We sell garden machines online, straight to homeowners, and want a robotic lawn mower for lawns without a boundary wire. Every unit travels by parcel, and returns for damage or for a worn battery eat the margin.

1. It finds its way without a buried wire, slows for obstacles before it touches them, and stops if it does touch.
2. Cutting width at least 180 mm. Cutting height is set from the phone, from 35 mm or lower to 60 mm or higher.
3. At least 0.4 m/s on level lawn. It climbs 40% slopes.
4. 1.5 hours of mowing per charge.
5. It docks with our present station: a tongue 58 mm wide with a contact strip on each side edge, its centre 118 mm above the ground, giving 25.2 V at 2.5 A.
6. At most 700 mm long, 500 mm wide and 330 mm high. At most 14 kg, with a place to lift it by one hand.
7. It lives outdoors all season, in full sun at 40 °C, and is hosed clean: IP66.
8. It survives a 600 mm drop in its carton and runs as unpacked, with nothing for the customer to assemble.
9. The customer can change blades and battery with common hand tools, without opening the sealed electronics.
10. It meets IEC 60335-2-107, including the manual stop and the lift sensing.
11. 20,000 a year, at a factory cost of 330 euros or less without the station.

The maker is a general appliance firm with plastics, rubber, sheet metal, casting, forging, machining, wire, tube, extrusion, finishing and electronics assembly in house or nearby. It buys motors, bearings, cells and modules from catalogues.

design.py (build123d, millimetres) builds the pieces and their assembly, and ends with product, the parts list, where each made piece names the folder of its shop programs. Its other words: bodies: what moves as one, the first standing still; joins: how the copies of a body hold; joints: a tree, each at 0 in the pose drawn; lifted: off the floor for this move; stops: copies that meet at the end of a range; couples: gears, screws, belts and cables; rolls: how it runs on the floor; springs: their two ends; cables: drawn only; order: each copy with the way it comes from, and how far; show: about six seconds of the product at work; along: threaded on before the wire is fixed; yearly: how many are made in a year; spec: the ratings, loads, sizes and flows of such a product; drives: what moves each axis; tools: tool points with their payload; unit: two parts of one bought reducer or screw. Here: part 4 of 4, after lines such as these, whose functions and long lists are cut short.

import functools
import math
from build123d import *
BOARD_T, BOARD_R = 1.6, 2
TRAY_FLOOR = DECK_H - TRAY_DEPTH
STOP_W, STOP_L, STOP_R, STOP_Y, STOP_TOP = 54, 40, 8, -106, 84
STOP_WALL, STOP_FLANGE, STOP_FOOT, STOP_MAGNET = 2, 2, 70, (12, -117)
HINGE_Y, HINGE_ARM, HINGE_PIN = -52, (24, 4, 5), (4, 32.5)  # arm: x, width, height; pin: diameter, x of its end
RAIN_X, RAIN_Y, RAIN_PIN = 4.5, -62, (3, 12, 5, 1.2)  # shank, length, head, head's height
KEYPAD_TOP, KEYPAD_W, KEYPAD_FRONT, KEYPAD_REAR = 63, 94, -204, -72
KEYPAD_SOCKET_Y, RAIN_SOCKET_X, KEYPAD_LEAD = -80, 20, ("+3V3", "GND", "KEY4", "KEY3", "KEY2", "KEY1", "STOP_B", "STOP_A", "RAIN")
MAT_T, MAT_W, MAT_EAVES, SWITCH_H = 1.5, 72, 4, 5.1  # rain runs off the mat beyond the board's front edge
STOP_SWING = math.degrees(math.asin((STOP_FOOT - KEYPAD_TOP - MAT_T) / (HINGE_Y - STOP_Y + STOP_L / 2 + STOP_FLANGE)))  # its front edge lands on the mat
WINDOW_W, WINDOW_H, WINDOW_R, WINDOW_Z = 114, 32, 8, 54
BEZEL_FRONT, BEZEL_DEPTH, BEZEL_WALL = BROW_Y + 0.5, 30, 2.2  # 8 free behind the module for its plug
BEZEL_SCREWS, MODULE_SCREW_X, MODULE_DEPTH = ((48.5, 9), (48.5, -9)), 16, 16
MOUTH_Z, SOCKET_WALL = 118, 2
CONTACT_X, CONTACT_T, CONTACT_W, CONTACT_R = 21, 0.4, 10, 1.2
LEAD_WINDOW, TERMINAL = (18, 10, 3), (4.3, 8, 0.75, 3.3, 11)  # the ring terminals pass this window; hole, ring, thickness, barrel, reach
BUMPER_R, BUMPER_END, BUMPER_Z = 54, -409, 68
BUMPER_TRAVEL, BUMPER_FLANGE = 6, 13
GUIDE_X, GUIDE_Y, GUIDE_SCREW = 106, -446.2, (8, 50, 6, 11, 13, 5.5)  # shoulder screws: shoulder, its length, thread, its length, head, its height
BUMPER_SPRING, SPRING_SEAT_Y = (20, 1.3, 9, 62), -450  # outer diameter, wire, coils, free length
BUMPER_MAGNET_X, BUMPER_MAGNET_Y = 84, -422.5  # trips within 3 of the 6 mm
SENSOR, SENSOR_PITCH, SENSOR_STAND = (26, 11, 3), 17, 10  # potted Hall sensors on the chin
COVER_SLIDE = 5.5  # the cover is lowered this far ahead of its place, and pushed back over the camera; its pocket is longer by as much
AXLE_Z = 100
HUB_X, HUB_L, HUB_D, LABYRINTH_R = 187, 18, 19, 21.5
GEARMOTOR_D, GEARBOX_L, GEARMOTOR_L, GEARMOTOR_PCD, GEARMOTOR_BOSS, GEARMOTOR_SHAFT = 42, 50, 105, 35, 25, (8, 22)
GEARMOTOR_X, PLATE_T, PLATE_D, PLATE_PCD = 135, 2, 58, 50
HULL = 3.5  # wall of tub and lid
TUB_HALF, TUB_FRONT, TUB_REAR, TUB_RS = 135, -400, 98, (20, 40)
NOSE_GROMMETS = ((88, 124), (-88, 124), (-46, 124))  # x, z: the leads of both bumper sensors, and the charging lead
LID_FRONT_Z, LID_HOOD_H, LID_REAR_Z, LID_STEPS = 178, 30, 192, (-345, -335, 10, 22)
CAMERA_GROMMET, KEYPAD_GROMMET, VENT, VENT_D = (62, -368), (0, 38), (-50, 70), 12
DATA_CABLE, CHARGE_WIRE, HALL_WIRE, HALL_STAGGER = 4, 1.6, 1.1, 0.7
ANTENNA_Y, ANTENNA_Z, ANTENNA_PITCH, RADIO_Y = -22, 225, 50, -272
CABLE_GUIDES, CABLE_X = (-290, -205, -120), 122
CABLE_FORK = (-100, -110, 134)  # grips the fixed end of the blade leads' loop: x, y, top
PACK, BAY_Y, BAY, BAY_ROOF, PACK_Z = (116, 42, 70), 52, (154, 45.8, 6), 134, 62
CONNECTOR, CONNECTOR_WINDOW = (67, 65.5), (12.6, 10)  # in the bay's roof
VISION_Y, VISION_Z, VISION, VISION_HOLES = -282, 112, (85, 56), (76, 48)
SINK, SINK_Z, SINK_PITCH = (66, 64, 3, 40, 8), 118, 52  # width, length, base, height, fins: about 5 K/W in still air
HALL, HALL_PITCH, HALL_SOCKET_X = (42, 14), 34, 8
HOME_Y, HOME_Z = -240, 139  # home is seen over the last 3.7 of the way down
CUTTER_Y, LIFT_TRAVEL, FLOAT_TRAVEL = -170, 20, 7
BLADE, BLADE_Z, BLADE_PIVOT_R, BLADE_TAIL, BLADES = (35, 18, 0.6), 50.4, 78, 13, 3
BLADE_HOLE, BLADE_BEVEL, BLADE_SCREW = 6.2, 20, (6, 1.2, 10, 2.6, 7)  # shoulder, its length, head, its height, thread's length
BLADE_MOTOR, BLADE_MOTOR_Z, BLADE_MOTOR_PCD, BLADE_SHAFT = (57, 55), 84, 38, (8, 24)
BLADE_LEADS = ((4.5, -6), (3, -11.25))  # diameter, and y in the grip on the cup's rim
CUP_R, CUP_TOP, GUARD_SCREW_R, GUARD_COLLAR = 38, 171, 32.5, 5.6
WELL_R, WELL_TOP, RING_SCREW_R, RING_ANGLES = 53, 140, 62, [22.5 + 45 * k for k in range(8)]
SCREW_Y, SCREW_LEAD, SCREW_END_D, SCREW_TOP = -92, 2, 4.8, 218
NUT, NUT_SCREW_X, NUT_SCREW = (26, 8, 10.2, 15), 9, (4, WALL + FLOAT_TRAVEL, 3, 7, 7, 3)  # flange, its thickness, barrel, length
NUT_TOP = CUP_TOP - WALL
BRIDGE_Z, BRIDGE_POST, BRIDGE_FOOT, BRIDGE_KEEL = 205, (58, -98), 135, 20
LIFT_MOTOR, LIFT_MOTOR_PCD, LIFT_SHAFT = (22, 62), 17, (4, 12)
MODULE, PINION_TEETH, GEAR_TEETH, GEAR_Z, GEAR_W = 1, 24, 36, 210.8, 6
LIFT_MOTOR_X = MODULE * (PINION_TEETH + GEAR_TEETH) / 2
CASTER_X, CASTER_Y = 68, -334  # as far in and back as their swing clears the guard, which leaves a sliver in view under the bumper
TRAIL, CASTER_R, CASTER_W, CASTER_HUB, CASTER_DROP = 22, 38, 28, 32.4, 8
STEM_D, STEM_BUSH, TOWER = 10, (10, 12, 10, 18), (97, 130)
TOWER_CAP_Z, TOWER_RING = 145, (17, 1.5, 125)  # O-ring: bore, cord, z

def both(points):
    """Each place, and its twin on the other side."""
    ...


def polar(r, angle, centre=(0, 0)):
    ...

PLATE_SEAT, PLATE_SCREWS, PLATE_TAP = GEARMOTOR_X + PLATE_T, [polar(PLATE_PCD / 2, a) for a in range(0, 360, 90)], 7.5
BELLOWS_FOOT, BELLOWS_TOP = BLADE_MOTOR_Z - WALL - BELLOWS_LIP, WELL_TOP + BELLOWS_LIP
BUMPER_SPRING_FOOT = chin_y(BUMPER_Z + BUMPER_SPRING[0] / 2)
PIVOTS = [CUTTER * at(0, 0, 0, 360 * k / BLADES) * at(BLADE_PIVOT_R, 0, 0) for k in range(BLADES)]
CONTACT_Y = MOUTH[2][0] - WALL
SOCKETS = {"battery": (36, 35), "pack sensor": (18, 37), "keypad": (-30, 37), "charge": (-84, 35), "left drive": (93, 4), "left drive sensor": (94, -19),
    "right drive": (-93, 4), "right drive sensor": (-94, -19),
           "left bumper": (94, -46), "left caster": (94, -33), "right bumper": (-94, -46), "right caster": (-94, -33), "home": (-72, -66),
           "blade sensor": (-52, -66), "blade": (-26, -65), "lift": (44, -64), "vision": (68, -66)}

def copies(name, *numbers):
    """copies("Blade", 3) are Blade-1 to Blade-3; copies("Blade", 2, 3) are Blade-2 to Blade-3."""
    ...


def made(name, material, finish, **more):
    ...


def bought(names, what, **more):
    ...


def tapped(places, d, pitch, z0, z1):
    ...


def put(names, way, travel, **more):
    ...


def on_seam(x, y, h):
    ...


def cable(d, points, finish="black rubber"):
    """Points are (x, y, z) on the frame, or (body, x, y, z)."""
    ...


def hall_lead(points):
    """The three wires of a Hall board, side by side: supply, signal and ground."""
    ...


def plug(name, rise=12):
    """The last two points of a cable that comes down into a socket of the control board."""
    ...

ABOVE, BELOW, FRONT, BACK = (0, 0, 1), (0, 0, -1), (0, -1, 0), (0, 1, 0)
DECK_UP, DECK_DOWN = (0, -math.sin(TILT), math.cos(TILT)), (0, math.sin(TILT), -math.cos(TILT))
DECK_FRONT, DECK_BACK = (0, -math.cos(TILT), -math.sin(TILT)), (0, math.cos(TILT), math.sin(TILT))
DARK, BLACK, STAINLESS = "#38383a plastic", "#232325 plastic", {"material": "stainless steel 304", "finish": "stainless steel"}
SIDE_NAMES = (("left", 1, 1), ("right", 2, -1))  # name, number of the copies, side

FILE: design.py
GEAR_MOTOR = "brushless planetary gear motor 42 mm, 24 V 30 W, 100:1, 60 rpm, 5 N m continuous, Hall sensors, cross pin"
BLADE_MOTOR_NAME = "brushless motor 57 mm, 24 V 60 W, 3000 rpm, 0.2 N m, Hall sensors and winding thermistor"
LIFT_MOTOR_NAME = "planetary gear motor 22 mm, 24 V 3 W, 100:1, 110 rpm, 0.25 N m, encoder"
LEAD_SCREW = "lead screw Tr8 x 2 with machined ends and flanged nut"
STEREO = "stereo camera module 5 V 1.5 W, two 2 MP sensors, 70 mm base"
AXLE_BEARING_NAME = "ball bearing 6001-2RS, 12 x 28 x 8"
BEARING_STEEL = {"material": "bearing steel 100Cr6", "finish": "steel"}
RUBBER = {"material": "rubber EPDM", "finish": "black rubber"}
BUSH = {"material": "filled pa6 with solid lubricant", "finish": "dark grey plastic"}


def drive_steps(side, n, way):
    out, inward = (way, 0, 0), (-way, 0, 0)
    four = lambda name: copies(name, 4 * n - 3, 4 * n)
    return [
        {"group": f"{side} axle", "steps": [{"put": [f"Wheel axle-{n}"]},
            put([f"Axle bearing inner ring-{2 * n - 1}", f"Axle bearing outer ring-{2 * n - 1}"], inward, 25),
            put([f"Axle bearing inner ring-{2 * n}", f"Axle bearing outer ring-{2 * n}"], out, 60)]},
        {"group": f"{side} motor", "steps": [{"put": [f"Gear motor-{n}", f"Gear motor shaft-{n}"]}, put(f"Motor plate-{n}", out, 30),
            put(four("Gear motor screw"), out, 20)]},
        {"group": f"{side} drive", "steps": [{"put": [f"Drive housing-{n}"]}, put(f"Axle seal-{n}", inward, 55), put(f"@{side} axle", inward, 90),
            put(f"Circlip-{n}", inward, 20), put(f"@{side} motor", inward, 30), put(four("Plate screw"), inward, 20), put(f"Drive gasket-{n}", inward, 125)]},
        put(f"@{side} drive", out, 125), put(four("Mount screw"), out, 20)]


def caster_steps(side, n, way):
    return [
        {"group": f"{side} caster wheel",
            "steps": [{"put": [f"Caster wheel-{n}"]}, put(f"Caster bush-{2 * n - 1}", (1, 0, 0), 15), put(f"Caster bush-{2 * n}", (-1, 0, 0), 15)]},
        {"group": f"{side} caster", "steps": [{"put": [f"Caster fork-{n}"]}, put(f"Caster stem-{n}", ABOVE, 20), put(f"Stem magnet-{n}", ABOVE, 10),
            put(f"@{side} caster wheel", BACK, 60), put(f"Caster axle-{n}", (1, 0, 0), 55), put(f"Axle clip-{n}", BELOW, 15)]},
        put(f"@{side} caster", BELOW, 70), put(f"Stem clip-{n}", FRONT, 16), put(f"Tower ring-{n}", ABOVE, 30), put(f"Tower cap-{n}", ABOVE, 30)]


def wheel_steps(side, n, way):
    out = (way, 0, 0)
    return [{"group": f"{side} wheel", "steps": [{"put": [f"Wheel-{n}"]}, {"put": [f"Tyre-{n}"], "in_place": "poured"}]}, put(f"@{side} wheel", out, 60),
        put(f"Wheel washer-{n}", out, 25), put(f"Wheel nut-{n}", out, 25), put(f"Wheel cap-{n}", out, 30)]


def through_nose(x, z):
    return [(x, TUB_FRONT + dy, z) for dy in (-8, -3, 7, 13)]


def nose_cables(side, way):
    """Along the tub's wall to the caster's Hall board and the bumper's sensor."""
    (x, z), face = NOSE_GROMMETS[way < 0], TUB_FRONT - SENSOR_STAND - SENSOR[2] / 2
    wall = lambda z, dx: [(way * (CABLE_X + dx), y, z) for y in CABLE_GUIDES]
    return [
        *hall_lead([(way * (CASTER_X + 8), CASTER_Y, TOWER_CAP_Z + 4), (way * (CASTER_X + 12), CASTER_Y + 8, 158), (way * 108, CASTER_Y + 20, 150),
            *wall(126, 2), (way * 118, -76, 142), (way * 110, -44, 162), *plug(f"{side} caster", 14)]),
        cable(DATA_CABLE, [(way * BUMPER_MAGNET_X, face, BUMPER_Z + SENSOR[0] / 2), (way * BUMPER_MAGNET_X, face - 1, 90), (x, face - 10, 110),
            *through_nose(x, z), (way * 112, -362, 122), *wall(120, 3), (way * 114, -82, 138), (way * 106, -56, 161), *plug(f"{side} bumper", 14)], "grey rubber")]


def charge_cables():
    """One two-core lead from the control board to the nose, where its cores part for the two ring terminals."""
    (x, z), (sx, sy), barrel = NOSE_GROMMETS[2], SOCKETS["charge"], CONTACT_Y - CONTACT_T - TERMINAL[3] / 2
    fork = (x + 18, TUB_FRONT - 6, MOUTH_Z + 19)
    cores = [cable(CHARGE_WIRE, [(way * (CONTACT_X - TERMINAL[4]), barrel, MOUTH_Z), (way * 6.5, barrel, MOUTH_Z), (way * 2, CONTACT_Y + 3, MOUTH_Z),
        (way * 2 - 2, TUB_FRONT - 6 + way, MOUTH_Z + 7), (-12, fork[1], fork[2] - 3 + way), fork], finish) for way, finish in ((1, "red rubber"), (-1, "black rubber"))]
    return [*cores, cable(DATA_CABLE, [fork, (x + 8, TUB_FRONT - 14, z + 13), (x, TUB_FRONT - 17, z + 6), *through_nose(x, z), (x - 20, -372, 116), (-110, -362, 114),
        *[(-CABLE_X - 3, y, 114) for y in CABLE_GUIDES], (-124, -60, 135), (-118, 10, 164), (sx - 12, sy, 170), *plug("charge", 14)], "red rubber")]


def drive_cables(side, way):
    end = way * (GEARMOTOR_X - GEARMOTOR_L + 4)
    return [cable(4.5, [(end, 6, AXLE_Z + 19), (end + way * 8, 8, AXLE_Z + 32), (way * 92, 8, AXLE_Z + 32), (way * 112, 6, 150), (way * 108, 4, 170),
        *plug(f"{side} drive", 16)], "yellow rubber"),
            cable(3, [(end, -6, AXLE_Z + 19), (end + way * 8, -6, AXLE_Z + 30), (way * 92, -12, AXLE_Z + 31), (way * 110, -17, 148), (way * 106, -19, 166),
                *plug(f"{side} drive sensor", 14)], "white rubber")]


def blade_cable(lead, drop, socket, finish):
    """From the grip on the cup's rim, in a loop that takes the lift's travel, to the fork on the tub's floor."""
    (d, dy), (x, y, top), motor = lead, CABLE_FORK, BLADE_MOTOR_Z + BLADE_MOTOR[1]
    grip, z = CUTTER_Y + dy, CUP_TOP + d / 2 + 0.3
    return cable(d, [*(("deck", dx, grip, h) for dx, h in ((-14, motor), (-15, motor + 20), (-29, z + 1), (-36, z), (-48, z))),
        (-74, grip - 8, 172), (-96, grip - 2, 158 - drop), (x, -150, 138 - drop), (x, y - 8, top - drop), (x, y + 8, top - drop), (-94, drop - 90, 152 - drop),
        (SOCKETS[socket][0] - 24, drop - 86, 182 - drop), *plug(socket, 18)], finish)


def battery_cables(d, dy, way, socket, finish):
    """The pack's lead hangs in a loop, so that the pack comes out of the bay before it is unplugged; from the connector a second one runs to the board."""
    (x, y), (sx, sy) = CONNECTOR, SOCKETS[socket]
    return [cable(d, [(PACK[0] / 2 - 1, y + dy, BAY_ROOF - 8), (x - 6.5, y + dy, BAY_ROOF - 14), (x - 6.5, y + dy, BAY_ROOF - 30),
        (x - 6.5, y + dy, PACK_Z + 14),
        (x, y + dy, PACK_Z + 5), (x + 7, y + dy, PACK_Z + 14), (x + 2, y + dy, BAY_ROOF - 32), (x + 2, y + dy, BAY_ROOF - 22)], finish),
        cable(d, [(x, y + dy, BAY_ROOF + 12), (x - 1, y + dy, BAY_ROOF + 26), ((x + sx) / 2 + way, (y + sy) / 2 + dy, 176),
            *((a + way, b, c) for a, b, c in plug(socket, 16))], finish)]


product = {
    "name": "Robotic lawn mower",
    "yearly": 20000,
    "pieces": {
        # The silver paint does not conduct, so antennas and rain pins work through it
        **made("Cover", "ASA", "#c6c8d2 paint"), **made("Skirt", "ASA", DARK), **made("Bumper", "ASA", DARK), **made("Fender", "ASA", DARK),
        **made("Handle", "ASA", DARK), **made("Grip bar", "ASA", DARK),
        **made("Stop button", "ASA", "#d03438 plastic"), **made("Key mat", "silicone", "#303032 rubber"),
        **made("Rain pin", "stainless steel 304", "stainless steel"), **made("Stop spring", "stainless steel 304", "stainless steel"),
        **made("Camera bezel", "PC", "#0c0c0d plastic"), **made("Camera gasket", "rubber EPDM", "black rubber"),
        **made("Camera bracket", "aluminium 5052-H32", "aluminium"), **made("Window tape", "foam", "black foam"),
        **made("Charging socket", "PC-ABS V0", BLACK), **made("Charging contact", "phosphor bronze", "nickel", flexible=True),
        **made("Bumper spring", "stainless steel 304", "stainless steel"),
        **made("Tub", "PP-GF30", BLACK), **made("Lid", "ABS", BLACK), **made("Battery hatch", "PP-GF30", BLACK),
        **made("Hatch gasket", "foam", "black foam"), **made("Battery strap", "galvanised steel DX51D", "zinc steel"),
        **made("Drive housing", "aluminium A380", "aluminium", threads=tapped(PLATE_SCREWS, 3, 0.5, PLATE_SEAT, PLATE_SEAT + PLATE_TAP)),
        **made("Drive gasket", "rubber EPDM", "black rubber"), **made("Motor plate", "galvanised steel DX51D", "zinc steel"),
        **made("Wheel axle", "stainless steel 303", "stainless steel"),
        **made("Wheel", "PP-GF30", "#454547 plastic"), **made("Tyre", "TPE", "#323234 rubber"), **made("Wheel cap", "ASA", "#505052 plastic"),
        **made("Motor cup", "PBT-GF30", BLACK), **made("Bellows", "rubber EPDM", "black rubber"), **made("Bellows ring", "PP-GF30", DARK),
        **made("Bellows clamp", "galvanised steel DX51D", "zinc steel"), **made("Disc guard", "PP-GF30", DARK),
        **made("Cutter hub", "aluminium 6061-T6", "aluminium"), **made("Blade disc", "PA6-GF30", BLACK),
        **made("Blade", "stainless steel 420", "stainless steel"),
        **made("Blade screw", "bolt steel 23MnB4", "zinc steel",
            threads=[{"male": True, "d": 4, "pitch": 0.7, "from": [0, 0, -0.8], "to": [0, 0, -BLADE_SCREW[4]]}]),
        **made("Guide rod", "stainless steel 304", "stainless steel"), **made("Lift bridge", "PP-GF30", DARK),
        **made("Lift gear", "acetal (POM)", "white plastic"), **made("Lift pinion", "PA6", "#d8d2bc plastic"),
        **made("Caster fork", "PA6-GF30", BLACK), **made("Caster wheel", "PP", BLACK), **made("Caster stem", "stainless steel 304", "stainless steel"),
        **made("Caster axle", "stainless steel 304", "stainless steel"), **made("Tower cap", "ABS", DARK),
        **made("Control board", "FR4", "green"), **made("Keypad board", "FR4", "green"), **made("Hall board", "FR4", "green"),
        **made("Heat sink", "aluminium 6063-T6", "aluminium"),
        **bought("Lid screw, Skirt screw, Fender screw, Cover screw, Handle screw, Bracket screw, Bridge screw", "TAPPING 4.2x16", **STAINLESS),
        **bought("Socket screw, Ring screw, Guard screw, Grip screw", "TAPPING 3.5x13", **STAINLESS),
        **bought("Hinge screw, Clamp screw", "TAPPING 3.5x9.5", **STAINLESS), **bought("Bezel screw", "TAPPING 2.9x13", **STAINLESS),
        **bought("Keypad screw, Module screw, Control board screw, Hall screw, Sensor screw, Vision screw, Antenna screw", "TAPPING 2.9x9.5", **STAINLESS),
        # Machine screws, shoulder screws, blade screws and the set screw carry a locking patch that their names don't tell
        **bought("Mount screw, Hatch screw", "ISO7045 M4x12", **STAINLESS), **bought("Blade motor screw, Disc screw", "ISO7045 M4x10", **STAINLESS),
        **bought("Gear motor screw, Strap screw", "ISO7045 M4x8", **STAINLESS),
        **bought("Plate screw, Sink screw", "ISO7045 M3x8", **STAINLESS), **bought("Lift motor screw", "ISO7045 M2.5x6", **STAINLESS),
        **bought("Set screw", "ISO4026 M4x10", **STAINLESS),
        **bought("Mount insert, Disc insert, Bay insert", "INSERT M4x8"), **bought("Bumper insert", "INSERT M6x10"),
        **bought("Stop magnet, Bumper magnet, Home magnet, Stem magnet", "MAGNET 6x3"),
        **bought("Wheel washer", "ISO7089 M8", **STAINLESS), **bought("Wheel nut", "ISO7040 M8", **STAINLESS), **bought("Stem clip", "DIN6799 8", **STAINLESS),
        **bought("Axle clip", "DIN6799 7", **STAINLESS), **bought("Tower ring", "ORING 17x1.5"), **bought("Vent ring", "ORING 12x1.5"),
        **bought("Axle bearing outer ring", AXLE_BEARING_NAME, **BEARING_STEEL, grams=15),
        **bought("Axle bearing inner ring", AXLE_BEARING_NAME, **BEARING_STEEL, grams=6),
        **bought("Hinge washer", "mudguard washer 4.3 x 15 x 1", **STAINLESS, grams=1.3),
        **bought("Charge terminal", "crimp ring terminal M4, bare, 0.5-1.5 mm2", material="copper, tinned", finish="tin", grams=0.6),
        **bought("Bumper sensor", "potted flange Hall sensor, IP67, two-wire 3 to 24 V, 5 and 14 mA, on by 20 mT, off by 9 mT, on a moulded lead",
            material="PA6-GF30 and epoxy", finish=BLACK, grams=2),
        **bought("Sealing washer", "bonded seal M4, 4.5 x 7 x 1", **STAINLESS, grams=0.2),
        **bought("Circlip", "bore circlip DIN 472 28 x 1.2, groove 29.4 x 1.3", material="spring steel", finish="blackened spring steel", grams=1.8,
            flexible=True),
        **bought("Axle seal", "rotary shaft seal 12 x 22 x 7, type AS, nbr", material="rubber NBR", finish="black rubber", grams=3),
        **bought("Blade seal", "rotary shaft seal 8 x 22 x 7, type AS, nbr", material="rubber NBR", finish="black rubber", grams=4),
        **bought("Guide screw", "shoulder screw 8 x 50, M6, stainless", **STAINLESS, grams=27,
            threads=[{"male": True, "d": 6, "pitch": 1, "from": [0, 0, 0], "to": [0, 0, -GUIDE_SCREW[3]]}]),
        **bought("Float screw", "shoulder screw 4 x 10, M3, stainless", **STAINLESS, grams=2,
            threads=[{"male": True, "d": 3, "pitch": 0.5, "from": [0, 0, 0], "to": [0, 0, -NUT_SCREW[3]]}]),
        **bought("Stem bush", "flanged plain bush 10 x 12 x 10, flange 18, plastic", **BUSH, grams=0.7),
        **bought("Rod bush, Caster bush", "flanged plain bush 8 x 10 x 5.5, flange 15, plastic", **BUSH, grams=0.4),
        **bought("Screw bush", "flanged plain bush 5 x 7 x 5, flange 11, plastic", **BUSH, grams=0.2),
        **bought("Nose grommet, Lid grommet", "split sealing grommet for a 16 mm hole and a 4 mm cable, 3.5 mm panel", **RUBBER, grams=2),
        **bought("Camera grommet", "split sealing grommet for a 12 mm hole and a 4 mm cable, 2 mm panel", **RUBBER, grams=1),
        **bought("Lid seal", "silicone sponge cord ring, 4 mm cord", material="silicone", finish="white rubber", grams=16),
        **bought("Battery pad", "self-adhesive foam pad 90 x 90 x 3", material="foam", finish="grey foam", grams=1),
        **bought("Vent", "membrane vent M12 x 1.5, IP67, on an O-ring", material="PA6", finish="grey plastic", grams=3,
            threads=[{"male": True, "d": 12, "pitch": 1.5, "from": [0, 0, 0], "to": [0, 0, -10]}]),
        **bought("Vent nut", "gland lock nut M12 x 1.5", material="PA6", finish="grey plastic", grams=1, threads=tapped([(0, 0)], 12, 1.5, 0, 5)),
        **bought("Gear motor", GEAR_MOTOR, material="steel and zinc", finish="steel", grams=790,
            threads=tapped([polar(GEARMOTOR_PCD / 2, a) for a in range(45, 360, 90)], 4, 0.7, 0, -8)),
        **bought("Gear motor shaft", GEAR_MOTOR, material="steel C45", finish="steel", grams=12),
        **bought("Blade motor", BLADE_MOTOR_NAME, material="steel and aluminium", finish="aluminium", grams=590,
            threads=tapped([polar(BLADE_MOTOR_PCD / 2, a) for a in range(45, 360, 90)], 4, 0.7, 0, -8)),
        **bought("Blade motor shaft", BLADE_MOTOR_NAME, **STAINLESS, grams=12),
        **bought("Lift motor", LIFT_MOTOR_NAME, material="steel and zinc", finish="steel", grams=95,
            threads=tapped([polar(LIFT_MOTOR_PCD / 2, a) for a in range(45, 360, 90)], 2.5, 0.45, 0, -4)),
        **bought("Lift motor shaft", LIFT_MOTOR_NAME, material="steel C45", finish="steel", grams=2),
        **bought("Lead screw", LEAD_SCREW, **STAINLESS, grams=33),
        **bought("Lead nut", LEAD_SCREW, material="brass", finish="brass", grams=21, threads=tapped(both([(NUT_SCREW_X, 0)]), 3, 0.5, 0, -NUT[1])),
        **bought("Battery", "lithium-ion battery pack 21.6 V 5.1 Ah 110 Wh, 6S2P 18650, with protection board and thermistor",
            material="lithium-ion cells in a PVC sleeve", finish="#2c6fc4 plastic", grams=660),
        **bought("Battery connector", "panel connector with latching plug, 4 ways at 4.2 mm, 9 A", material="PA66", finish="white plastic", grams=4),
        **bought("Vision computer", "single-board vision computer 5 V 5 W with Wi-Fi, Bluetooth, 4G and satellite receiver", material="FR4",
            finish="#1d5a34 plastic", grams=48, threads=tapped(both([(SINK_PITCH / 2, 0)]), 3, 0.5, SINK_Z - VISION_Z, 0)),
        **bought("Stereo module", STEREO, material="FR4", finish="#141414 plastic", grams=9),
        **bought("Lens barrel", STEREO, material="aluminium", finish="#2e2e30 plastic", grams=5),
        **bought("Lens", STEREO, material="glass", finish="#0a0c14 plastic", grams=0.2),
        **bought("Camera window", "coated glass 106 x 24 x 1.1", material="glass", finish="smoked clear", grams=7),
        **bought("Satellite antenna", "active GNSS patch antenna 35 mm on its ground plate", material="ceramic on FR4", finish="#c8b48c plastic", grams=42),
        **bought("Radio antenna", "self-adhesive film antenna for 4G and Wi-Fi", material="PET", finish="black plastic", grams=2),
    },

    "bodies": {
        "frame": ["Tub-1"],
        **{f"{side} wheel": [f"{name}-{n}"
            for name in ("Wheel", "Tyre", "Wheel cap", "Wheel washer", "Wheel nut", "Wheel axle", "Gear motor shaft")] + copies("Axle bearing inner ring",
            2 * n - 1, 2 * n) for side, n, _ in SIDE_NAMES},
        **{f"{side} caster": [f"{name}-{n}" for name in ("Caster fork", "Caster stem", "Stem magnet", "Stem clip", "Caster axle", "Axle clip")]
            for side, n, _ in SIDE_NAMES},
        **{f"{side} caster wheel": [f"Caster wheel-{n}", *copies("Caster bush", 2 * n - 1, 2 * n)] for side, n, _ in SIDE_NAMES},
        "lift nut": ["Lead nut-1", *copies("Float screw", 2)],
        "lift screw": ["Lead screw-1", "Lift gear-1"],
        "lift pinion": ["Lift pinion-1", "Lift motor shaft-1"],
        "deck": ["Motor cup-1", "Blade motor-1", "Blade seal-1", "Disc guard-1", "Home magnet-1", *copies("Rod bush", 4), *copies("Blade motor screw", 4),
            *copies("Sealing washer", 4), "Bellows clamp-1", *copies("Clamp screw", 4), *copies("Guard screw", 4)],
        "disc": ["Blade disc-1", "Cutter hub-1", "Set screw-1", "Blade motor shaft-1", *copies("Disc screw", 3), *copies("Disc insert", BLADES),
            *copies("Blade screw", BLADES)],
        **{f"blade {k + 1}": [f"Blade-{k + 1}"] for k in range(BLADES)},
        "bumper": ["Bumper-1", *copies("Bumper insert", 2), *copies("Bumper magnet", 2), *copies("Guide screw", 2)],
        "stop button": ["Stop button-1", *copies("Stop magnet", 2)],
    },
    "joins": [
        *([name, "Tub-1", "press"] for name in (*copies("Mount insert", 8), *copies("Bay insert", 8), *copies("Stem bush", 4), *copies("Guide rod", 2),
            "Screw bush-1")),
        *([name, "Motor cup-1", "press"] for name in (*copies("Rod bush", 4), "Blade seal-1")), ["Home magnet-1", "Motor cup-1", "glue"],
        *([name, "Bumper-1", how] for kind, how in (("Bumper insert", "press"), ("Bumper magnet", "glue")) for name in copies(kind, 2)),
        *([name, "Blade disc-1", "press"] for name in copies("Disc insert", BLADES)),
        *([name, "Stop button-1", "glue"] for name in copies("Stop magnet", 2)),
        *([name, "Cover-1", "press"] for name in copies("Rain pin", 2)),
        *([f"{a}-{n}", f"{b}-{n}", how] for n in (1, 2)
            for a, b, how in (("Tyre", "Wheel", "overmould"), ("Wheel cap", "Wheel", "snap"), ("Axle seal", "Drive housing", "press"),
                ("Caster stem", "Caster fork", "press"), ("Stem magnet", "Caster stem", "glue"))),
        *([f"{a}-{k}", f"{b}-{(k + 1) // 2}", "press"] for k in range(1, 5)
            for a, b in (("Axle bearing inner ring", "Wheel axle"), ("Caster bush", "Caster wheel"))),
        ["Lift gear-1", "Lead screw-1", "press"], ["Lift pinion-1", "Lift motor shaft-1", "press"],
        ["Screw bush-2", "Lift bridge-1", "press"], ["Battery connector-1", "Tub-1", "snap"],
        ["Window tape-1", "Camera bezel-1", "glue"], ["Camera window-1", "Window tape-1", "glue"],
        ["Radio antenna-1", "Lid-1", "glue"], ["Battery pad-1", "Battery-1", "glue"],
    ],
    "joints": [
        *({"name": f"{side} wheel", "type": "hinge", "on": "frame", "moves": f"{side} wheel", "at": [way * HUB_X, 0, AXLE_Z], "axis": [1, 0, 0]}
            for side, _, way in SIDE_NAMES),
        {"name": "cutting height", "type": "slide", "on": "frame", "moves": "lift nut", "at": [0, SCREW_Y, NUT_TOP], "axis": [0, 0, 1],
            "range": [-LIFT_TRAVEL, LIFT_TRAVEL]},
        {"name": "deck float", "type": "slide", "on": "lift nut", "moves": "deck", "at": [0, CUTTER_Y, CUP_TOP], "axis": [0, 0, 1], "range": [0, FLOAT_TRAVEL]},
        {"name": "lift screw", "type": "hinge", "on": "frame", "moves": "lift screw", "at": [0, SCREW_Y, BRIDGE_Z], "axis": [0, 0, 1]},
        {"name": "lift pinion", "type": "hinge", "on": "frame", "moves": "lift pinion", "at": [LIFT_MOTOR_X, SCREW_Y, BRIDGE_Z], "axis": [0, 0, 1]},
        {"name": "disc", "type": "hinge", "on": "deck", "moves": "disc", "at": [0, CUTTER_Y, BLADE_MOTOR_Z], "axis": [0, 0, 1]},
        *({"name": f"blade {k + 1}", "type": "hinge", "on": "disc", "moves": f"blade {k + 1}", "at": [pivot.position.X, pivot.position.Y, BLADE_Z],
            "axis": [0, 0, 1]} for k, pivot in enumerate(PIVOTS)),
        *({"name": f"{side} caster", "type": "turn-slide", "on": "frame", "moves": f"{side} caster", "at": [way * CASTER_X, CASTER_Y, TOWER[0]],
            "axis": [0, 0, 1], "range": {"slide": [-CASTER_DROP, 0]}, "lifted": True} for side, _, way in SIDE_NAMES),
        *({"name": f"{side} caster wheel", "type": "hinge", "on": f"{side} caster", "moves": f"{side} caster wheel",
            "at": [way * CASTER_X, CASTER_Y + TRAIL, CASTER_R], "axis": [1, 0, 0]} for side, _, way in SIDE_NAMES),
        {"name": "bumper", "type": "slide", "on": "frame", "moves": "bumper", "at": [0, GUIDE_Y, BUMPER_Z], "axis": [0, 1, 0], "range": [0, BUMPER_TRAVEL]},
        {"name": "stop button", "type": "hinge", "on": "frame", "moves": "stop button", "at": on_seam(0, HINGE_Y, STOP_FOOT), "axis": [1, 0, 0],
            "range": [0, STOP_SWING]},
    ],
    "stops": [
        {"joint": "cutting height", "at": -LIFT_TRAVEL, "between": ["Lead nut-1", "Tub-1"]},
        {"joint": "cutting height", "at": LIFT_TRAVEL, "between": ["Float screw-1", "Lift bridge-1"]},
        {"joint": "deck float", "at": 0, "between": ["Motor cup-1", "Lead nut-1"]},
        {"joint": "deck float", "at": FLOAT_TRAVEL, "between": ["Motor cup-1", "Float screw-1"]},
        *({"joint": f"{side} caster.slide", "at": 0, "between": [f"Caster stem-{n}", f"Stem bush-{2 * n}"]} for side, n, _ in SIDE_NAMES),
        *({"joint": f"{side} caster.slide", "at": -CASTER_DROP, "between": [f"Stem clip-{n}", f"Stem bush-{2 * n - 1}"]} for side, n, _ in SIDE_NAMES),
        {"joint": "bumper", "at": 0, "between": ["Guide screw-1", "Tub-1"]}, {"joint": "bumper", "at": BUMPER_TRAVEL, "between": ["Bumper-1", "Tub-1"]},
        {"joint": "stop button", "at": 0, "between": ["Stop button-1", "Cover-1"]},
        {"joint": "stop button", "at": STOP_SWING, "between": ["Stop button-1", "Key mat-1"]},
    ],
    "couples": [
        {"follows": "lift screw", "drive": "cutting height", "ratio": -360 / SCREW_LEAD, "between": ["Lead screw-1", "Lead nut-1"], "unit": True},
        {"follows": "lift pinion", "drive": "lift screw", "ratio": -GEAR_TEETH / PINION_TEETH, "between": ["Lift pinion-1", "Lift gear-1"]},
    ],
    "drives": [
        *({"joint": f"{side} wheel", "by": [f"Gear motor-{n}", f"Gear motor shaft-{n}"], "rated": 3, "peak": 6, "speed": 48 * 6} for side, n, _ in SIDE_NAMES),
        {"joint": "disc", "by": ["Blade motor-1", "Blade motor shaft-1"], "rated": 0.2, "peak": 0.35, "speed": 2500 * 6},
        # The lift motor drives this slide through pinion, gear and screw
        {"joint": "cutting height", "by": ["Lift motor-1", "Lift motor shaft-1"], "rated": 60, "peak": 120, "speed": 2.2},
    ],
    "tools": [{"on": "Blade disc-1", "at": [0, CUTTER_Y, BLADE_Z], "payload_kg": 0}],
    "rolls": {"along": [0, -1, 0], "wheels": [*([f"{side} wheel", f"Tyre-{n}"] for side, n, _ in SIDE_NAMES),
        *([f"{side} caster wheel", f"Caster wheel-{n}"] for side, n, _ in SIDE_NAMES)]},
    "springs": [
        *({"copy": f"Bumper spring-{n}", "from": ["frame", [way * GUIDE_X, BUMPER_SPRING_FOOT, BUMPER_Z]],
            "to": ["bumper", [way * GUIDE_X, SPRING_SEAT_Y, BUMPER_Z]]} for _, n, way in SIDE_NAMES),
        {"copy": "Stop spring-1", "from": ["frame", on_seam(0, STOP_Y, KEYPAD_TOP + MAT_T)], "to": ["stop button", on_seam(0, STOP_Y, STOP_TOP - STOP_WALL)]},
        {"copy": "Bellows-1", "from": ["frame", [0, CUTTER_Y, BELLOWS_TOP]], "to": ["deck", [0, CUTTER_Y, BELLOWS_FOOT]]},
    ],
    # Rails, all on the control board:
    #   VBAT 21.6 V (18 to 25.2), 6 A and 12 A for a second: battery, through its protection board, the bay's connector and the 10 A fuse;
    #     charged at the station's 2.5 A from the nose contacts, through a fuse, a transistor that the controller opens, one that works as a diode, and a shunt
    #   VON, 0.6 A: VBAT behind the main switch, which the power key closes and the controller holds; or the station. Off, the pack gives under 0.1 mA
    #   VMOT: VBAT behind the stop switch (two transistors in series, one for each stop channel, both armed by the controller), for the four bridges;
    #     while that is open, resistors from VON give 0.1 A at most, which keeps the bridges braking and turns no motor
    #   5 V, 3 A: step-down converter on VON, for vision computer, camera, motor sensors and bumper sensors
    #   3.3 V, 0.3 A: regulator, for controller, inertial unit, Hall boards and, through its own fuse, the keypad
    # Loads and inputs, each with its cable below:
    #   left and right gear motor (1.3 A, held to 2.5 A): one DRV8313 each; blade motor (3 A, held to 6 A, less when its thermistor is hot): three DRV8874;
    #     phases by the yellow leads, Hall sensors by the white ones; they brake by shorted windings
    #   lift motor (0.2 A, held to 0.27 A at its stops): DRV8871, red and black lead; its encoder by the white one
    #   Hall boards of casters (2) and lift home (1): controller inputs, three wires each; a broken wire reads as lifted
    #   bumper sensors (2): grey leads through the nose; their current tells clear, hit, broken and shorted apart
    #   keypad board with four keys, rain pins and the stop button's two Hall switches: grey lead through the lid; a broken wire reads as stop
    #   vision computer: 5 V and serial line, blue lead; camera: USB lead through the lid; satellite and radio antenna: thin coaxial leads;
    #     the four leads of the lid have loops, and are plugged in while it stands 110 above the tub
    #   buzzer: on the control board, heard through the vent's membrane
    # Leads end in keyed plugs, greased on the keypad board, and are crimped to the rain pins. These ends aren't drawn
    "cables": [
        *battery_cables(2.2, -3, 2, "battery", "red rubber"), *battery_cables(2.2, 0, -2, "battery", "black rubber"),
        *battery_cables(2, 3, 0, "pack sensor", "white rubber"),
        *(c for side, _, way in SIDE_NAMES for c in (*drive_cables(side, way), *nose_cables(side, way))), *charge_cables(),
        blade_cable(BLADE_LEADS[0], 4, "blade", "yellow rubber"), blade_cable(BLADE_LEADS[1], 9, "blade sensor", "white rubber"),
        *(cable(d, [(x + dx, y, z) for x, y, z in ((LIFT_MOTOR_X + 3, SCREW_Y + 9, BRIDGE_Z - LIFT_MOTOR[1] + 6), (LIFT_MOTOR_X + 7, SCREW_Y + 14, 158),
            (43, -73, 168), *plug("lift"))], finish)
          for d, dx, finish in ((1.4, -3, "red rubber"), (1.4, -1, "black rubber"), (2.6, 2, "white rubber"))),
        *hall_lead([(-HALL_SOCKET_X, HOME_Y, HOME_Z + 2), (-HALL_SOCKET_X - 5, HOME_Y - 4, HOME_Z + 8), (-40, HOME_Y - 6, 138), (-92, HOME_Y + 6, 122),
            (-110, -200, 116), (-110, -110, 118), (-106, -82, 144), (-84, -74, 166), *plug("home")]),
        cable(4, [(VISION[0] / 2 - 4, VISION_Y + 8, VISION_Z + 7), (56, VISION_Y + 14, 128), (104, -236, 130), (110, -170, 130), (100, -110, 146),
            (78, -80, 168), *plug("vision", 14)], "blue rubber"),
        cable(DATA_CABLE, [*(on_seam(0, BEZEL_FRONT + dy, WINDOW_Z) for dy in (MODULE_DEPTH + 4, BEZEL_DEPTH + 4, BEZEL_DEPTH + 11)), (14, -366, 207), (46, -362, 207),
            *((*CAMERA_GROMMET, LID_FRONT_Z + dz) for dz in (12, 3, -6, -10)), (44, -376, 152), (-20, -376, 150), (-44, -360, 150), (-24, -342, 148), (24, -338, 146),
            (42, -314, 142), (VISION[0] / 2 - 3, VISION_Y - 10, 132), (VISION[0] / 2 - 4, VISION_Y - 8, VISION_Z + 7)]),
        cable(DATA_CABLE, [on_seam(0, KEYPAD_SOCKET_Y, KEYPAD_TOP - BOARD_T), on_seam(0, KEYPAD_SOCKET_Y + 4, 48), on_seam(-50, -56, 42),
            on_seam(-80, -10, 42), on_seam(-44, 24, 42), on_seam(0, 36, 22),
            *((*KEYPAD_GROMMET, LID_REAR_Z + dz) for dz in (8, 3, -6, -10)), (3, 22, 171), (10, -10, 176), (-10, -45, 182), (-45, -35, 182), (-50, 0, 178), (-34, 26, 174),
            *plug("keypad")], "grey rubber"),
        *(cable(1, [on_seam(x, y, TRAY_FLOOR - RAIN_PIN[1]), on_seam(x + 3, y, 56 + x / 4), on_seam(RAIN_SOCKET_X + x / 7, KEYPAD_REAR, 53),
            on_seam(RAIN_SOCKET_X + x / 7, KEYPAD_SOCKET_Y, KEYPAD_TOP - BOARD_T)]) for x, y in both([(RAIN_X, RAIN_Y)])),
        cable(1.4, [(-12, ANTENNA_Y, ANTENNA_Z - 3), (-60, ANTENNA_Y - 10, 212), (-104, -70, 196), (-112, -120, 186), (-112, -200, 172), (-108, -262, 150),
            (-70, -270, 134), (-46, VISION_Y + 8, 132), (-VISION[0] / 2 + 4, VISION_Y + 8, VISION_Z + 7)]),
        cable(1.4, [on_seam(-40, RADIO_Y, LID_HOOD_H - HULL - 0.4), on_seam(-54, RADIO_Y - 4, 16), (-84, -296, 176), (-104, -268, 172), (-88, -226, 166),
            (-60, -244, 160), (-62, -286, 150), (-44, VISION_Y - 10, 134), (-VISION[0] / 2 + 4, VISION_Y - 8, VISION_Z + 7)]),
    ],
    "order": [
        {"put": ["Tub-1"]},
        put(copies("Mount insert", 4), (1, 0, 0), 15), put(copies("Mount insert", 5, 8), (-1, 0, 0), 15),
        put([*copies("Bay insert", 8), "Stem bush-2", "Stem bush-4"], BELOW, 20),
        put("Stem bush-1, Stem bush-3, Screw bush-1", ABOVE, 45), put(copies("Nose grommet", 3), FRONT, 15), put("Battery connector-1", BELOW, 100),
        *(step for side in SIDE_NAMES for step in drive_steps(*side)),
        *(step for side in SIDE_NAMES for step in caster_steps(*side)),
        put(copies("Hall board", 3), ABOVE, 20), put(copies("Hall screw", 6), ABOVE, 20), put(copies("Bumper sensor", 2), FRONT, 15),
        put(copies("Sensor screw", 4), FRONT, 15),
        put("Bellows-1", ABOVE, 75), put("Bellows ring-1", ABOVE, 20), put(copies("Ring screw", len(RING_ANGLES)), ABOVE, 20),
        put(copies("Guide rod", 2), ABOVE, 50),
        put("Lead screw-1, Lead nut-1", ABOVE, 50),
        {"group": "deck", "steps": [{"put": ["Motor cup-1"]}, put("Rod bush-1, Rod bush-3", ABOVE, 15), put("Rod bush-2, Rod bush-4, Home magnet-1", BELOW, 15),
            put("Blade seal-1", ABOVE, 100), put("Blade motor-1, Blade motor shaft-1", ABOVE, 120), put(copies("Sealing washer", 4), BELOW, 15),
            put(copies("Blade motor screw", 4), BELOW, 15)]},
        put("@deck", ABOVE, 150), put(copies("Float screw", 2), ABOVE, 20),
        put("Bellows clamp-1", BELOW, 30), put(copies("Clamp screw", 4), BELOW, 20),
        {"group": "bridge", "steps": [{"put": ["Lift bridge-1"]}, put("Screw bush-2", BELOW, 20), put("Lift motor-1, Lift motor shaft-1", BELOW, 20),
            put(copies("Lift motor screw", 4), ABOVE, 10), put("Lift pinion-1", ABOVE, 12)]},
        put("@bridge", ABOVE, 90), put(copies("Bridge screw", 2), ABOVE, 90), put("Lift gear-1", ABOVE, 15),
        put("Control board-1, Vision computer-1", ABOVE, 80), put([*copies("Control board screw", 6), *copies("Vision screw", 4), "Heat sink-1"], ABOVE, 60),
        put(copies("Sink screw", 2), ABOVE, 50),
        put("Lid seal-1", ABOVE, 10),
        {"group": "camera", "steps": [{"put": ["Camera bezel-1"]}, put("Window tape-1", DECK_FRONT, 10), put("Camera window-1", DECK_FRONT, 10),
            put(["Stereo module-1", *copies("Lens barrel", 2), *copies("Lens", 2)], DECK_BACK, 35), put(copies("Module screw", 2), DECK_BACK, 25),
            put("Camera gasket-1", DECK_BACK, 10), put("Camera bracket-1", DECK_BACK, 10), put(["Camera grommet-1", *copies("Bezel screw", 4)], DECK_BACK, 15)]},
        {"group": "lid", "steps": [{"put": ["Lid-1"]}, put("@camera", ABOVE, 30), put(copies("Bracket screw", 2), ABOVE, 20),
            put("Lid grommet-1, Lid grommet-2, Vent ring-1", ABOVE, 15), put("Vent-1", ABOVE, 15),
            put("Vent nut-1, Satellite antenna-1, Radio antenna-1", BELOW, 90), put(copies("Antenna screw", 2), BELOW, 15)]},
        put("@lid", ABOVE, 110), put(copies("Lid screw", 14), ABOVE, 20),
        put("Skirt-1", ABOVE, 220), put(copies("Skirt screw", 4), BELOW, 20), put("Fender-1", ABOVE, 100), put(copies("Fender screw", 2), ABOVE, 20),
        {"group": "stop button", "steps": [{"put": ["Stop button-1"]}, put(copies("Stop magnet", 2), DECK_DOWN, 10)]},
        {"group": "cover", "steps": [{"put": ["Cover-1"]}, put(copies("Rain pin", 2), DECK_UP, 20), put("@stop button", DECK_DOWN, 40),
            put(copies("Hinge washer", 2), DECK_DOWN, 10), put(copies("Hinge screw", 2), DECK_DOWN, 15), put("Stop spring-1", DECK_DOWN, 30),
            put("Key mat-1", DECK_DOWN, 30), put("Keypad board-1", DECK_DOWN, 20),
            put(copies("Keypad screw", 6), DECK_DOWN, 15)]},
        {"put": ["@cover"], "path": [[COVER_SLIDE * v for v in DECK_FRONT], [100 * v for v in DECK_UP]]}, put(copies("Cover screw", 8), DECK_DOWN, 20),
        {"group": "handle", "steps": [{"put": ["Handle-1"]}, put("Grip bar-1", DECK_DOWN, 35), put(copies("Grip screw", 2), DECK_DOWN, 30)]},
        put("@handle", DECK_BACK, 90), put(copies("Handle screw", 4), DECK_DOWN, 20),
        put("Charging socket-1", FRONT, 60), put(copies("Charging contact", 2), FRONT, 55), put(copies("Charge terminal", 2), FRONT, 55),
        put(copies("Socket screw", 2), FRONT, 60),
        put(copies("Bumper spring", 2), FRONT, 70),
        {"group": "bumper", "steps": [{"put": ["Bumper-1"]}, put([*copies("Bumper insert", 2), *copies("Bumper magnet", 2)], BACK, 20)]},
        put("@bumper", FRONT, 60), put(copies("Guide screw", 2), BACK, 65),
        {"group": "battery", "steps": [{"put": ["Battery-1"]}, put("Battery pad-1", ABOVE, 10)]}, put("@battery", BELOW, 90), put("Battery strap-1", BELOW, 20),
        put(copies("Strap screw", 2), BELOW, 20), put("Hatch gasket-1", BELOW, 15), put("Battery hatch-1", BELOW, 20), put(copies("Hatch screw", 6), BELOW, 20),
        put("Cutter hub-1", BELOW, 30), put("Set screw-1", (1, 0, 0), 15), put("Disc guard-1", BELOW, 50), put(copies("Guard screw", 4), BELOW, 30),
        {"group": "disc", "steps": [{"put": ["Blade disc-1"]}, put(copies("Disc insert", BLADES), BELOW, 12), put(copies("Blade", BLADES), BELOW, 10),
            put(copies("Blade screw", BLADES), BELOW, 12)]}, put("@disc", BELOW, 30), put(copies("Disc screw", 3), BELOW, 25),
        *(step for side in SIDE_NAMES for step in wheel_steps(*side)),
    ],
    "show": [
        {"move": {"cutting height": -LIFT_TRAVEL, "disc": 720}, "seconds": 1.2},
        {"move": {"roll": 450, "disc": 3600}, "seconds": 2.4, "steady": True},
        {"move": {"bumper": BUMPER_TRAVEL, "disc": 3960}, "seconds": 0.3, "steady": True},
        {"move": {"roll": 150, "bumper": 0, "left caster.turn": 30, "right caster.turn": 30, "cutting height": LIFT_TRAVEL, "disc": 5760}, "seconds": 1.8,
            "steady": True},
        {"move": {"stop button": STOP_SWING, "disc": 5940}, "seconds": 0.5},
    ],
    "spec": {"grams": 12000, "size": [600, 450, 297], "volts": 21.6, "watts": 70, "run_hours": 1.5, "ip": 66},
}
